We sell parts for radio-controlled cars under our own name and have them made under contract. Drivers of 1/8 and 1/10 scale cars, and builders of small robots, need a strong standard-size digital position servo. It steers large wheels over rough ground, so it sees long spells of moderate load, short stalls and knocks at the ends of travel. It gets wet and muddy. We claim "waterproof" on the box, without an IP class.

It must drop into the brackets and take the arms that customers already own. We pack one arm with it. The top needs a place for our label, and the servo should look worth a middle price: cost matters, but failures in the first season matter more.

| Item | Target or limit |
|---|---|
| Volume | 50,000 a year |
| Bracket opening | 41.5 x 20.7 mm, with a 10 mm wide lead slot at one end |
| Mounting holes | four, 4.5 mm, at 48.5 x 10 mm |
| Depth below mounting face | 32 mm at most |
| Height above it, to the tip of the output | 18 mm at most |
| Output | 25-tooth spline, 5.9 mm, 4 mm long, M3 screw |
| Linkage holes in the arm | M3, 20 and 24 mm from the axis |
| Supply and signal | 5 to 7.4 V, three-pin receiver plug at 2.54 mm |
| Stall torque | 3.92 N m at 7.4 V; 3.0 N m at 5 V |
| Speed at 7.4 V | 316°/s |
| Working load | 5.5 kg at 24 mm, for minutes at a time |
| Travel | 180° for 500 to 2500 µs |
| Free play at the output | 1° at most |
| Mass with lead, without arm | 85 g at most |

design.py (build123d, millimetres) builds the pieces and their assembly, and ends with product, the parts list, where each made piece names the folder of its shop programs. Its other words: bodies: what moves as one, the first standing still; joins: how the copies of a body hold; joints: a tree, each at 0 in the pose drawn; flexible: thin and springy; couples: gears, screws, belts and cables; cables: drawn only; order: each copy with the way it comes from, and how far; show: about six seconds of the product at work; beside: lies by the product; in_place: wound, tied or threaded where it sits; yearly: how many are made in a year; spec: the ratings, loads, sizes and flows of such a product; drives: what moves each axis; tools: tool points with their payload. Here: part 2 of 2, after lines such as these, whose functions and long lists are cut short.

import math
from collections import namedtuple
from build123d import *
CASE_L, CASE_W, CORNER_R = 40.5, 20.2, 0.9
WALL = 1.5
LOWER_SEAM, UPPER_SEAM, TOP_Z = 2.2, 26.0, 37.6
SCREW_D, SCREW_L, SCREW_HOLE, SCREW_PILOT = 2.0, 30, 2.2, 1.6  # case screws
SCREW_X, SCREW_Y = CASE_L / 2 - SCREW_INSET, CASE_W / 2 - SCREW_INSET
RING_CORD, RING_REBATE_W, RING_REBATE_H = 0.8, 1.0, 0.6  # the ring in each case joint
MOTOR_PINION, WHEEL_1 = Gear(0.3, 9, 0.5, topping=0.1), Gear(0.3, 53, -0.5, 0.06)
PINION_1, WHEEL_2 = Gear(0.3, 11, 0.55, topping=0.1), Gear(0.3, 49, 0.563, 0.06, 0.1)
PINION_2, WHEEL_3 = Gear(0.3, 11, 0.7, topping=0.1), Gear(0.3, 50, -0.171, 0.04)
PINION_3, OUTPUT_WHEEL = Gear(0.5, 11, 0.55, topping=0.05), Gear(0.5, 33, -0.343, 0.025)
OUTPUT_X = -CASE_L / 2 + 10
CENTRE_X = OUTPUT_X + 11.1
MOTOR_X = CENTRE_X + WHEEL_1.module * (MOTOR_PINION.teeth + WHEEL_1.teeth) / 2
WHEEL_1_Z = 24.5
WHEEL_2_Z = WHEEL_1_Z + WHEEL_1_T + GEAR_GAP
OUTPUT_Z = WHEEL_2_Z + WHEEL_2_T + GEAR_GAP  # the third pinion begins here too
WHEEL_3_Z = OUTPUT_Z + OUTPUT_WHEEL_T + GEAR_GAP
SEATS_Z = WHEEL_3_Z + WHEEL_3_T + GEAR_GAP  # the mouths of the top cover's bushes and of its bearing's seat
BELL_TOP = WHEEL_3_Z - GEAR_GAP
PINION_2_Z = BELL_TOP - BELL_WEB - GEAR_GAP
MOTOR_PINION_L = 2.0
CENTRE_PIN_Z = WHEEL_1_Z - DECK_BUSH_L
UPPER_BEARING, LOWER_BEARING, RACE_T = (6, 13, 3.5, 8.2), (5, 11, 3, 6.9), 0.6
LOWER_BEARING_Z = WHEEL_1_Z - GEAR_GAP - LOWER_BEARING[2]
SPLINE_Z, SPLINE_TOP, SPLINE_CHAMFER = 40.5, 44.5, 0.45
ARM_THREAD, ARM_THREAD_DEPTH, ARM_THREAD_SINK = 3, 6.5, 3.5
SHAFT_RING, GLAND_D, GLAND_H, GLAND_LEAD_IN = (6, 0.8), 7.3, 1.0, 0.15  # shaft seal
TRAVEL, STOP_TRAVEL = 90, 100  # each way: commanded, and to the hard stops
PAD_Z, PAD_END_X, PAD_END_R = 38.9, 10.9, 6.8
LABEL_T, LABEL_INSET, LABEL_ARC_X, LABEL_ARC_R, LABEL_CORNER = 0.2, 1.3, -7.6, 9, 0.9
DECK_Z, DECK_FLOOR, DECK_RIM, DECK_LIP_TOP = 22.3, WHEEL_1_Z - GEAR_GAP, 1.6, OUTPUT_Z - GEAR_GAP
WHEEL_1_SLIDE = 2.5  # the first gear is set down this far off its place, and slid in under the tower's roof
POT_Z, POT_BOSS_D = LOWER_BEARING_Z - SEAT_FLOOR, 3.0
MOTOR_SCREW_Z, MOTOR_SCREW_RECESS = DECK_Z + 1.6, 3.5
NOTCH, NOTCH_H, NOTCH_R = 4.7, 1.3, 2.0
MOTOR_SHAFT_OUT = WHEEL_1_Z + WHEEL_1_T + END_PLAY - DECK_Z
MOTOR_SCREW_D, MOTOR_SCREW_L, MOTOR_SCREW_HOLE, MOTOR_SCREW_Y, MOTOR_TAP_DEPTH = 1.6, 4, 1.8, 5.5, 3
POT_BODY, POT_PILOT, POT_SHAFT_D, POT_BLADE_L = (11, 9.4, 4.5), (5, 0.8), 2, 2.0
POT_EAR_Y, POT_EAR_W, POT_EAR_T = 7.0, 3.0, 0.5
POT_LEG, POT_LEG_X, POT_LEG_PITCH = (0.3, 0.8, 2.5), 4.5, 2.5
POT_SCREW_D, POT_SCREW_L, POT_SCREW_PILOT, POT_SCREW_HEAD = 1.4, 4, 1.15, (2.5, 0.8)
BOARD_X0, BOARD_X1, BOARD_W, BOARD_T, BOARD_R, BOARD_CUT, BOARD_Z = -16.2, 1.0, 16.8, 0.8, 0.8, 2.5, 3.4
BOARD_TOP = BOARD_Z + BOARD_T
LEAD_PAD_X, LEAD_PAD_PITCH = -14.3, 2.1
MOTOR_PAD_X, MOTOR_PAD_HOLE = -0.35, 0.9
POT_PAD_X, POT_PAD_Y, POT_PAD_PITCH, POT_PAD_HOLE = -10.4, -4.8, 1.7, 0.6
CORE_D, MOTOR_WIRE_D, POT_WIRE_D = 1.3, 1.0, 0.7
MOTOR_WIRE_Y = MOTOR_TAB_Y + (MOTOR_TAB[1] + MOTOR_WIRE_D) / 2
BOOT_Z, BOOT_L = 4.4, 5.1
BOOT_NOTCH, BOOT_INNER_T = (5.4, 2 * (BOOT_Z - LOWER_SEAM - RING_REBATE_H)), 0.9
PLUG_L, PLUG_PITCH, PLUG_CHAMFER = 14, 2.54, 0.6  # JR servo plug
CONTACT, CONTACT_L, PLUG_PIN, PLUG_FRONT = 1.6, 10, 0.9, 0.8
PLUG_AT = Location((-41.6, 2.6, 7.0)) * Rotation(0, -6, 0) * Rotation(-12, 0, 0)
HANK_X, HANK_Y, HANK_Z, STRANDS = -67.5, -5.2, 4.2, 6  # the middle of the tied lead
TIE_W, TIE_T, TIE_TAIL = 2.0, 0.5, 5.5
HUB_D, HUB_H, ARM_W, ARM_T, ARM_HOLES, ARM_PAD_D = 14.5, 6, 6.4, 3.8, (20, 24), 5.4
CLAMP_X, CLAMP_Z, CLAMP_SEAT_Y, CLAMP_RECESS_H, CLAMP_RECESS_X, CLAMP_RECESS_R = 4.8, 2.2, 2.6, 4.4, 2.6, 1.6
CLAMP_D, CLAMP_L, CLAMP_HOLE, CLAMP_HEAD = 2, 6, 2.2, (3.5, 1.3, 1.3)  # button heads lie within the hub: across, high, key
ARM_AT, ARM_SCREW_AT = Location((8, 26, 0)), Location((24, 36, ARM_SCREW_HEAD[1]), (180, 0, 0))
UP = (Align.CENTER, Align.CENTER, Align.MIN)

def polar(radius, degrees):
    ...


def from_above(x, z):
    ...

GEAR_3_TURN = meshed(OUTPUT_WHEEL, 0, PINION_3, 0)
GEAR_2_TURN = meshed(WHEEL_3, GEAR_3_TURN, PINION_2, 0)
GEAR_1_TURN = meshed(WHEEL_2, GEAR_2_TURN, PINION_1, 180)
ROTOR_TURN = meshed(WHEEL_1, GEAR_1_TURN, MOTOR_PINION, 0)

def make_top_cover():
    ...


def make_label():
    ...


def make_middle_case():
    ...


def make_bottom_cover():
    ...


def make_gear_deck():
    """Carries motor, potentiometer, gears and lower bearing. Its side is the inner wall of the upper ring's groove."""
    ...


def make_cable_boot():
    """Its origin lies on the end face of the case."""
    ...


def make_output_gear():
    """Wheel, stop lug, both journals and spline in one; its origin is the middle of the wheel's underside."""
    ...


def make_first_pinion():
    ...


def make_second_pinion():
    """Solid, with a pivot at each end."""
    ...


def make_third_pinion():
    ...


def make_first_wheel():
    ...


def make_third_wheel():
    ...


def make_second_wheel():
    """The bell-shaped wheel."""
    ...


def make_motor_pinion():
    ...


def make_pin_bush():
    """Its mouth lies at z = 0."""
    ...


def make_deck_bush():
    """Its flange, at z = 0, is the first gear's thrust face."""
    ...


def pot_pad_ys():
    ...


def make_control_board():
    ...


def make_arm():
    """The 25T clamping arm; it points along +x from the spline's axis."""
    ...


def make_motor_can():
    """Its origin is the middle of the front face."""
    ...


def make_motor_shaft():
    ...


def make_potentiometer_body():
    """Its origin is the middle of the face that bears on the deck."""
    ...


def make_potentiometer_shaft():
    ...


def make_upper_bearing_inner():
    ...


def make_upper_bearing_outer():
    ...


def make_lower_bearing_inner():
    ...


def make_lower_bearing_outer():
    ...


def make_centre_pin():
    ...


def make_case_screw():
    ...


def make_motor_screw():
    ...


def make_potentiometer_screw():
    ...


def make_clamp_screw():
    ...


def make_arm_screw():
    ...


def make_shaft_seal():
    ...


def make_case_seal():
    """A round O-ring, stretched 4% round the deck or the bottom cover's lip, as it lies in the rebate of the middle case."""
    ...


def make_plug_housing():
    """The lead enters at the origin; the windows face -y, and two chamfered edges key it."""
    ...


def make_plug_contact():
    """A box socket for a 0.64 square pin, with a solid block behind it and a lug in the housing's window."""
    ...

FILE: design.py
def make_twist_tie():
    """Two turns round the hank and both ends, about the middle of the hank."""
    width, height = STRANDS * CORE_D + TIE_T, 3 * CORE_D + TIE_T
    with BuildPart() as tie:
        for x, lean in ((-TIE_W / 3, -8), (TIE_W / 3, 8)):
            with BuildSketch(Plane.YZ.rotated((0, 0, lean)).offset(x)):
                RectangleRounded(width + 2 * TIE_T, height + 2 * TIE_T, CORE_D + TIE_T)
                RectangleRounded(width, height, CORE_D, mode=Mode.SUBTRACT)
            extrude(amount=TIE_W / 2, both=True)
        with Locations(Location((0, width / 4, (height + TIE_T) / 2)) * Rotation(0, 0, -55) * Rotation(0, -8, 0)):
            Box(TIE_TAIL + TIE_W, TIE_W, TIE_T, align=(Align.MIN, Align.CENTER, Align.CENTER))
        with Locations(Location((-TIE_W / 2, -(width + TIE_T) / 2, -height / 3)) * Rotation(0, -35, 0) * Rotation(12, 0, 0)):
            Box(TIE_W, TIE_T, TIE_TAIL, align=UP)
    return tie.part


# ---- Wiring

def cable(d, finish, points):
    """A wire through these points, heading at each from the point before it to the point after it."""
    points = [Vector(p) for p in points]
    ways = [(points[min(k + 1, len(points) - 1)] - points[max(k - 1, 0)]).normalized() for k in range(len(points))]
    return {"d": d, "finish": finish, "through": [["case", list(p), list(w)] for p, w in zip(points, ways)]}


def tied(strand):
    """Where a strand passes through the tie; strand 0 lies at the back."""
    return HANK_X, HANK_Y + ((STRANDS - 1) / 2 - strand) * CORE_D


# The lead, 300 long, folded double and wound into a hank.
HANK = [(-56, -2.2), (-62, -3.1), tied(1), (-73, -1.2), (-78, 1.6), (-82.3, 2.1), (-85.2, -0.5), (-85.5, -4.6), (-82.8, -8), (-78.5, -8.8), (-73, -7.7),
        tied(4), (-58, -7.8), (-51.5, -8.5), (-49, -7.4), (-51.5, -6.2), (-58, -6.2),
        tied(3), (-73, -6.3), (-78.5, -7.4), (-82.2, -6.4), (-83.6, -3.6), (-82.2, -1), (-79, -0.8), (-73, -3.2),
        tied(2), (-59, -4.7), (-52, -4.7), (-48.2, -5.3), (-46.7, -7.5), (-48.2, -9.6), (-51.5, -10), (-58, -9.2),
        tied(5), (-73, -9.1), (-78.8, -10.2), (-83.6, -9.5), (-87.1, -5.6), (-87.3, -0.8), (-84.8, 2.9), (-80.3, 4), (-73.5, 0.6), tied(0), (-62, -1.4)]
TWIST = [(-31, 20), (-38, 40), (-48, 65)]  # x, degrees: the lead leaves the boot flat and turns on edge


def lead_core(place):
    """place: 1 the signal core, which lies on top in the hank, 0 plus, -1 ground."""
    end = -CASE_L / 2
    points = [(LEAD_PAD_X, -place * LEAD_PAD_PITCH, BOARD_TOP + CORE_D / 2)]
    points += [(x, -place * CORE_D, BOOT_Z) for x in (end + WALL + BOOT_INNER_T, end, end - BOOT_L / 2, end - BOOT_L)]
    points += [(x, -polar(place * CORE_D, turn)[0], HANK_Z + polar(place * CORE_D, turn)[1]) for x, turn in TWIST]
    points += [(x, y, HANK_Z + place * CORE_D) for x, y in HANK]
    for x, spread in ((-14, CORE_D), (-7, (CORE_D + PLUG_PITCH) / 2), (-1, PLUG_PITCH), (PLUG_L - PLUG_FRONT - CONTACT_L, PLUG_PITCH)):
        points.append((PLUG_AT * Location((x, min(x + 1, 0) / 6, place * spread + min(x + 1, 0) / 12))).position)
    return points


# x, y, z: each motor wire rises past the board's edge and loops over it, which is the slack to solder the board outside the case.
MOTOR_LOOP = [(7.6, 5.8, 1.75), (5, 6.6, 1.75), (2.9, 7.1, 2.6), (2, 7.3, 4.8), (2, 7.3, 8.5), (2, 7.3, 12.5), (-1.2, 7.2, 15.7), (-4.4, 6.8, 12.8), (-3, 6, 9.7), (-0.8, 5.3, 7)]


def motor_wire(side):
    points = [(MOTOR_X, MOTOR_WIRE_Y, MOTOR_LOOP[0][2]), *MOTOR_LOOP, (MOTOR_PAD_X, MOTOR_WIRE_Y, BOARD_TOP)]
    return [(x, side * y, z) for x, y, z in points]


# x, y, z of the middle wire: the potentiometer's wires have the same slack.
POT_LOOP = [(-6, -0.4, 10.6), (-8.4, -1.2, 8.6), (-10.9, -1.7, 10), (-11.8, -1.9, 12.4), (-14, -2, 14.1), (-16.3, -2.2, 12.6), (-16.6, -2.6, 9.9), (-14.8, -3.3, 8), (-12.2, -4.2, 7.6), (-10.7, -4.7, 6.2)]


def pot_wire(k):
    loop = [(x, y + (k - 1) * POT_PAD_PITCH, z) for x, y, z in POT_LOOP]
    return [(OUTPUT_X + POT_LEG_X, (k - 1) * POT_LEG_PITCH, POT_Z - POT_BODY[2] - POT_LEG[2]), *loop, (POT_PAD_X, pot_pad_ys()[k], BOARD_TOP)]


if __name__ == "__main__":
    case_screw, motor_screw, pot_screw = make_case_screw(), make_motor_screw(), make_potentiometer_screw()
    bush, case_seal, contact, clamp_screw = make_pin_bush(), make_case_seal(), make_plug_contact(), make_clamp_screw()
    corners = [(x, y) for x in (-SCREW_X, SCREW_X) for y in (-SCREW_Y, SCREW_Y)]
    assembly = Compound(children=[
        Location((0, 0, 0)) * make_middle_case(),  # Middle case-1
        Location((0, 0, 0)) * make_top_cover(),  # Top cover-1
        Location((0, 0, 0)) * make_bottom_cover(),  # Bottom cover-1
        Location((0, 0, 0)) * make_gear_deck(),  # Gear deck-1
        Location((0, 0, PAD_Z - LABEL_T)) * make_label(),  # Label-1
        Location((OUTPUT_X, 0, OUTPUT_Z)) * make_output_gear(),  # Output gear-1
        Location((CENTRE_X, 0, OUTPUT_Z), GEAR_3_TURN) * make_third_pinion(),  # Third pinion-1
        Location((CENTRE_X, 0, WHEEL_3_Z), GEAR_3_TURN) * make_third_wheel(),  # Third wheel-1
        Location((MOTOR_X, 0, PINION_2_Z), GEAR_2_TURN) * make_second_pinion(),  # Second pinion-1
        Location((MOTOR_X, 0, WHEEL_2_Z), GEAR_2_TURN) * make_second_wheel(),  # Second wheel-1
        Location((CENTRE_X, 0, WHEEL_1_Z), GEAR_1_TURN) * make_first_pinion(),  # First pinion-1
        Location((CENTRE_X, 0, WHEEL_1_Z), GEAR_1_TURN) * make_first_wheel(),  # First wheel-1
        Location((MOTOR_X, 0, DECK_Z + MOTOR_SHAFT_OUT - MOTOR_PINION_L), ROTOR_TURN) * make_motor_pinion(),  # Motor pinion-1
        Location((CENTRE_X, 0, CENTRE_PIN_Z)) * make_centre_pin(),  # Centre pin-1
        from_above(CENTRE_X, WHEEL_1_Z) * make_deck_bush(),  # Deck bush-1
        from_above(MOTOR_X, PINION_2_Z) * bush,  # Pin bush-1
        Location((CENTRE_X, 0, SEATS_Z)) * bush,  # Pin bush-2
        Location((MOTOR_X, 0, SEATS_Z)) * bush,  # Pin bush-3
        Location((OUTPUT_X, 0, SEATS_Z)) * make_upper_bearing_inner(),  # Upper bearing inner-1
        Location((OUTPUT_X, 0, SEATS_Z)) * make_upper_bearing_outer(),  # Upper bearing outer-1
        Location((OUTPUT_X, 0, LOWER_BEARING_Z)) * make_lower_bearing_inner(),  # Lower bearing inner-1
        Location((OUTPUT_X, 0, LOWER_BEARING_Z)) * make_lower_bearing_outer(),  # Lower bearing outer-1
        Location((MOTOR_X, 0, DECK_Z)) * make_motor_can(),  # Motor can-1
        Location((MOTOR_X, 0, DECK_Z)) * make_motor_shaft(),  # Motor shaft-1
        *[Location((MOTOR_X, y, MOTOR_SCREW_Z)) * motor_screw for y in (-MOTOR_SCREW_Y, MOTOR_SCREW_Y)],  # Motor screw
        Location((OUTPUT_X, 0, POT_Z)) * make_potentiometer_body(),  # Potentiometer body-1
        Location((OUTPUT_X, 0, POT_Z)) * make_potentiometer_shaft(),  # Potentiometer shaft-1
        *[Location((OUTPUT_X, y, POT_Z - POT_EAR_T), (180, 0, 0)) * pot_screw for y in (-POT_EAR_Y, POT_EAR_Y)],  # Potentiometer screw
        Location((0, 0, BOARD_Z)) * make_control_board(),  # Control board-1
        Location((-CASE_L / 2, 0, BOOT_Z)) * make_cable_boot(),  # Cable boot-1
        *[Location((0, 0, z)) * case_seal for z in (LOWER_SEAM + RING_REBATE_H / 2, UPPER_SEAM - RING_REBATE_H / 2)],  # Case seal
        Location((OUTPUT_X, 0, SEATS_Z + UPPER_BEARING[2] + GLAND_H / 2)) * make_shaft_seal(),  # Shaft seal-1
        *[Location((x, y, NOTCH_H), (180, 0, 0)) * case_screw for x, y in corners],  # Case screw
        PLUG_AT * make_plug_housing(),  # Plug housing-1
        *[PLUG_AT * Location((0, 0, k * PLUG_PITCH)) * contact for k in (1, 0, -1)],  # Plug contact
        Location((HANK_X, HANK_Y, HANK_Z)) * make_twist_tie(),  # Twist tie-1
        ARM_AT * make_arm(),  # Arm-1
        *[ARM_AT * Rotation(0, 0, turn) * Location((CLAMP_X, -CLAMP_SEAT_Y, CLAMP_Z), (90, 0, 0)) * clamp_screw for turn in (0, 180)],  # Clamp screw
        ARM_SCREW_AT * make_arm_screw(),  # Arm screw-1
    ])


def copies(name, count):
    return [f"{name}-{k + 1}" for k in range(count)]


def thread(male, d, pitch, start, end):
    return {"male": male, "d": d, "pitch": pitch, "from": list(start), "to": list(end)}


def hinge(name, x, z, **more):
    return {"name": name, "type": "hinge", "on": "case", "moves": name, "at": [x, 0, z], "axis": [0, 0, 1], **more}


def stage(fast, pinion_copy, small, slow, wheel_copy, large):
    return {"follows": fast, "drive": slow, "ratio": -large.teeth / small.teeth, "between": [pinion_copy, wheel_copy]}


def put(names, way, travel):
    return {"put": names if isinstance(names, list) else [names], "from": way, "travel": travel}


ABOVE, BELOW = [0, 0, 1], [0, 0, -1]
NYLON = {"material": "PA6-GF30", "finish": "#26262a plastic"}
GEAR_STEEL = {"material": "case-hardening steel 16MnCr5", "finish": "steel"}
MOTOR = "coreless motor 17 x 20, knurled shaft 1.5, 7.4 V, rated 12 W, 19500 rpm, stall 18 mN m at 5.1 A"
POT = "servo potentiometer 5k linear, 220 deg, split blade shaft 2"
UPPER, LOWER = "open ball bearing 618/6, 6 x 13 x 3.5", "open ball bearing 618/5, 5 x 11 x 3"
PLUG = "JR servo plug for DC power and signal, 3 sockets at 2.54, 7.4 V, 3 A, 5 A peak"
STALL_TORQUE = 3.92  # N m at 7.4 V: 17.1 mN m at 4.8 A through lead and bridge x 358 x 0.65 is 3.98; it falls with the voltage, to 2.6 at 5 V

product = {
    "name": "40 kg cm digital servo",
    "yearly": 50000,
    "pieces": {
        "Middle case": {"folder": "middle_case", "material": "aluminium 6063-T6", "finish": "#1c1c20 anodised", "inside": "aluminium"},  # only the grooves are bright
        "Top cover": {"folder": "top_cover", **NYLON},
        "Bottom cover": {"folder": "bottom_cover", **NYLON},
        "Gear deck": {"folder": "gear_deck", **NYLON},
        "Label": {"folder": "label", "material": "PET", "finish": "#e8271c plastic"},
        "Output gear": {"folder": "output_gear", "material": "case-hardening steel 16MnCr5", "finish": "nickel"},
        "Third pinion": {"folder": "third_pinion", **GEAR_STEEL},
        "Third wheel": {"folder": "third_wheel", **GEAR_STEEL},
        "Second pinion": {"folder": "second_pinion", **GEAR_STEEL},
        "Second wheel": {"folder": "second_wheel", **GEAR_STEEL},
        "First pinion": {"folder": "first_pinion", **GEAR_STEEL},
        "First wheel": {"folder": "first_wheel", **GEAR_STEEL},
        "Motor pinion": {"folder": "motor_pinion", "material": "brass C360", "finish": "brass"},
        "Pin bush": {"folder": "pin_bush", "material": "brass C360", "finish": "brass"},
        "Deck bush": {"folder": "deck_bush", "material": "brass C360", "finish": "brass"},
        "Control board": {"folder": "control_board", "material": "FR4", "finish": "green"},
        "Cable boot": {"folder": "cable_boot", "material": "rubber NBR", "finish": "black rubber"},
        "Arm": {"folder": "arm", "material": "aluminium 6061-T6", "finish": "#1c1c20 anodised",
                "threads": [thread(False, ARM_THREAD, 0.5, (x, 0, 0), (x, 0, HUB_H)) for x in ARM_HOLES]},
        "Motor can": {"bought": MOTOR, "material": "steel, nickel plated", "finish": "nickel", "grams": 20,
                      "threads": [thread(False, MOTOR_SCREW_D, 0.35, (0, y, 0), (0, y, -MOTOR_TAP_DEPTH)) for y in (-MOTOR_SCREW_Y, MOTOR_SCREW_Y)]},
        "Motor shaft": {"bought": MOTOR, "material": "stainless steel", "finish": "steel", "grams": 0.35},
        "Potentiometer body": {"bought": POT, "material": "PBT and steel", "finish": "dark grey plastic", "grams": 1.4},
        "Potentiometer shaft": {"bought": POT, "material": "brass", "finish": "brass", "grams": 0.15},
        "Upper bearing inner": {"bought": UPPER, "material": "bearing steel", "finish": "steel", "grams": 0.35},
        "Upper bearing outer": {"bought": UPPER, "material": "bearing steel", "finish": "steel", "grams": 1.55},

        "Lower bearing inner": {"bought": LOWER, "material": "bearing steel", "finish": "steel", "grams": 0.25},
        "Lower bearing outer": {"bought": LOWER, "material": "bearing steel", "finish": "steel", "grams": 0.95},
        "Centre pin": {"bought": "hardened dowel pin 2 m6 x 15, steel", "material": "hardened steel, 60 HRC", "finish": "ground steel", "grams": 0.37},
        "Case screw": {"bought": "thread-forming pan head screw 2 x 30, cross recess", "material": "stainless steel", "finish": "blackened steel", "grams": 0.7,
                       "threads": [thread(True, SCREW_D, -0.6, (0, 0, 8 - SCREW_L), (0, 0, -SCREW_L))]},
        "Potentiometer screw": {"bought": "thread-forming pan head screw 1.4 x 4, cross recess", "material": "steel", "finish": "zinc steel", "grams": 0.06,
                                "threads": [thread(True, POT_SCREW_D, -0.45, (0, 0, 0), (0, 0, -POT_SCREW_L))]},
        "Motor screw": {"bought": "ISO7045 M1.6x4"},
        "Clamp screw": {"bought": "button head socket screw M2 x 6, key 1.3, class 10.9", "material": "steel", "finish": "blackened steel", "grams": 0.2,
                        "threads": [thread(True, CLAMP_D, 0.4, (0, 0, 0), (0, 0, -CLAMP_L))]},
        "Arm screw": {"bought": "ISO4762 M3x6", "finish": "blackened steel"},
        "Case seal": {"bought": "O-ring 30 x 0.8, NBR 50", "material": "rubber NBR", "finish": "black rubber", "grams": 0.06},  # soft, so that the covers stay flat between the screws
        "Shaft seal": {"bought": "ORING 6x0.8", "material": "rubber NBR"},
        "Plug housing": {"bought": PLUG, "material": "PA6", "finish": "#26262a plastic", "grams": 0.25},
        "Plug contact": {"bought": PLUG, "material": "phosphor bronze, gold plated", "finish": "gold", "grams": 0.06},
        "Twist tie": {"bought": "twist tie, wire in black PVC, 2 x 60", "material": "PVC", "finish": "black plastic", "grams": 0.1, "flexible": True},
    },
    "bodies": {
        "case": ["Middle case-1"],
        "output": ["Output gear-1", "Upper bearing inner-1", "Lower bearing inner-1", "Potentiometer shaft-1"],
        "third gear": ["Third pinion-1", "Third wheel-1"],
        "second gear": ["Second pinion-1", "Second wheel-1"],
        "first gear": ["First pinion-1", "First wheel-1"],
        "rotor": ["Motor shaft-1", "Motor pinion-1"],
    },
    "joins": [
        ["Third wheel-1", "Third pinion-1", "press"], ["Second wheel-1", "Second pinion-1", "press"], ["First wheel-1", "First pinion-1", "press"],
        ["Motor pinion-1", "Motor shaft-1", "press"],
        ["Deck bush-1", "Gear deck-1", "press"], ["Centre pin-1", "Deck bush-1", "press"],
        ["Pin bush-1", "Gear deck-1", "press"], ["Pin bush-2", "Top cover-1", "press"], ["Pin bush-3", "Top cover-1", "press"],
        ["Upper bearing outer-1", "Top cover-1", "press"], ["Lower bearing outer-1", "Gear deck-1", "press"],
        *[[screw, "Motor can-1", "glue"] for screw in copies("Motor screw", 2)],  # thread locker
        ["Control board-1", "Middle case-1", "glue"],  # dabs of silicone, one of them over the thermistor; the bottom cover's lip traps the board
        ["Label-1", "Top cover-1", "glue"],
    ],
    "joints": [
        hinge("output", OUTPUT_X, SEATS_Z, range=[-TRAVEL, TRAVEL]),  # the lug meets the stop shoulders at STOP_TRAVEL
        hinge("third gear", CENTRE_X, WHEEL_3_Z), hinge("second gear", MOTOR_X, BELL_TOP), hinge("first gear", CENTRE_X, WHEEL_1_Z), hinge("rotor", MOTOR_X, DECK_Z),
    ],
    "couples": [
        stage("third gear", "Third pinion-1", PINION_3, "output", "Output gear-1", OUTPUT_WHEEL),
        stage("second gear", "Second pinion-1", PINION_2, "third gear", "Third wheel-1", WHEEL_3),
        stage("first gear", "First pinion-1", PINION_1, "second gear", "Second wheel-1", WHEEL_2),
        stage("rotor", "Motor pinion-1", MOTOR_PINION, "first gear", "First wheel-1", WHEEL_1),
    ],
    "drives": [{"joint": "output", "by": ["Motor can-1", "Motor shaft-1"], "rated": 1.3, "peak": STALL_TORQUE, "speed": 316, "brake": False}],
    # The tool point is the arm's outer hole once the arm is fitted, where 5.5 kg makes the rated torque; it stands on the output gear
    "tools": [{"on": "Output gear-1", "at": [OUTPUT_X - ARM_HOLES[1], 0, SPLINE_TOP], "payload_kg": 5.5}],
    # Rail VIN: 5 to 7.4 V, 1.6 A at the rated torque and 4.8 A at stall, from the receiver through the red and brown cores (22 AWG) to J1;
    #   a polymer capacitor, a ceramic at each half bridge and a suppressor diode keep it under the gates' 12 V.
    # Rail +5V: 20 mA from regulator U2, for controller U1 and the potentiometer.
    # Command: pulses of 500 to 2500 us through the orange core to J1 and U1's comparator.
    # Motor: H-bridge Q1 to Q4 on VIN, through two 22 AWG wires from J2 and J3.
    # Potentiometer: +5V, wiper and ground through three wires from J4; the wiper goes to U1's converter.
    # Temperature: thermistor R8 lies against the motor's seat, and goes to U1's converter.
    # There is no brake, fuse or stop button: cutting VIN stops the drive.
    # A held stall (35 W) would burn the motor: U1's program, which is no part of this design, must cut the drive after 2 s of it and when R8 reads over 70 C.
    "cables": [
        cable(CORE_D, "#f7941e plastic", lead_core(1)), cable(CORE_D, "#d8201c plastic", lead_core(0)), cable(CORE_D, "#4a2622 plastic", lead_core(-1)),
        cable(MOTOR_WIRE_D, "red plastic", motor_wire(1)), cable(MOTOR_WIRE_D, "black plastic", motor_wire(-1)),
        cable(POT_WIRE_D, "black plastic", pot_wire(0)), cable(POT_WIRE_D, "white plastic", pot_wire(1)), cable(POT_WIRE_D, "red plastic", pot_wire(2)),
    ],
    "order": [
        {"put": ["Middle case-1"]},
        {"group": "deck", "steps": [
            {"put": ["Gear deck-1"]},
            put(["Deck bush-1", "Pin bush-1"], ABOVE, 12),
            put(["Lower bearing inner-1", "Lower bearing outer-1"], ABOVE, 12),
            {"group": "first gear", "steps": [{"put": ["First wheel-1"]}, put("First pinion-1", ABOVE, 5)]},
            {"put": ["@first gear"], "path": [[-WHEEL_1_SLIDE, 0, 0], [0, 0, 10]]},
            put("Centre pin-1", ABOVE, 16),
            # Motor and potentiometer go in with their wires already soldered on; these then hang out of the case's lower end.
            {"group": "motor", "steps": [{"put": ["Motor can-1", "Motor shaft-1"]}, put("Motor pinion-1", ABOVE, 5)]},
            put("@motor", BELOW, 8),
            put(copies("Motor screw", 2), ABOVE, 16),
            put(["Potentiometer body-1", "Potentiometer shaft-1"], BELOW, 35),
            put(copies("Potentiometer screw", 2), BELOW, 25),
        ]},
        put("@deck", ABOVE, 28),
        put("Case seal-2", ABOVE, 14),
        # Teeth, pin and pivots are greased as each gear goes in.
        {"group": "second gear", "steps": [{"put": ["Second wheel-1"]}, put("Second pinion-1", ABOVE, 10)]},
        put("@second gear", ABOVE, 14),
        put("Output gear-1", ABOVE, 18),  # at mid travel, onto the centred potentiometer's blade
        {"group": "third gear", "steps": [{"put": ["Third wheel-1"]}, put("Third pinion-1", BELOW, 5)]},
        put("@third gear", ABOVE, 18),
        {"group": "cover", "steps": [
            {"put": ["Top cover-1"]},
            put(["Pin bush-2", "Pin bush-3", "Shaft seal-1"], BELOW, 15),
            put(["Upper bearing inner-1", "Upper bearing outer-1"], BELOW, 15),
        ]},
        put("@cover", ABOVE, 22),
        put(["Control board-1", "Cable boot-1"], BELOW, 8),  # the lead comes through the boot, and all eight wires are soldered to the board outside the case
        {"group": "base", "steps": [{"put": ["Bottom cover-1"]}, put("Case seal-1", ABOVE, 5)]},
        put("@base", BELOW, 5),
        put(copies("Case screw", 4), BELOW, 33),
        put("Label-1", ABOVE, 8),
        put(["Plug housing-1", *copies("Plug contact", 3)], ABOVE, 40),  # the plug comes crimped on the lead
        {"put": ["Twist tie-1"], "in_place": "tied"},
        {"group": "arm", "steps": [{"put": ["Arm-1"]}, put("Clamp screw-1", [0, -1, 0], 10), put("Clamp screw-2", [0, 1, 0], 10)]},
        put("@arm", ABOVE, 45),
        put("Arm screw-1", ABOVE, 45),
    ],
    "show": [
        {"move": {"output": TRAVEL}, "seconds": 1}, {"move": {"output": -TRAVEL}, "seconds": 2},
        {"move": {"output": TRAVEL / 2}, "seconds": 1.5}, {"move": {"output": -TRAVEL / 3}, "seconds": 1}, {"move": {"output": 0}, "seconds": 0.5},
    ],
    "beside": ["Arm-1", *copies("Clamp screw", 2), "Arm screw-1"],
    "spec": {"grams": 70, "volts": 7.4, "watts": 12, "mates": [["Output gear-1", "M3"]], "loads": [{"joint": "output", "newton_metres": STALL_TORQUE}]},
}
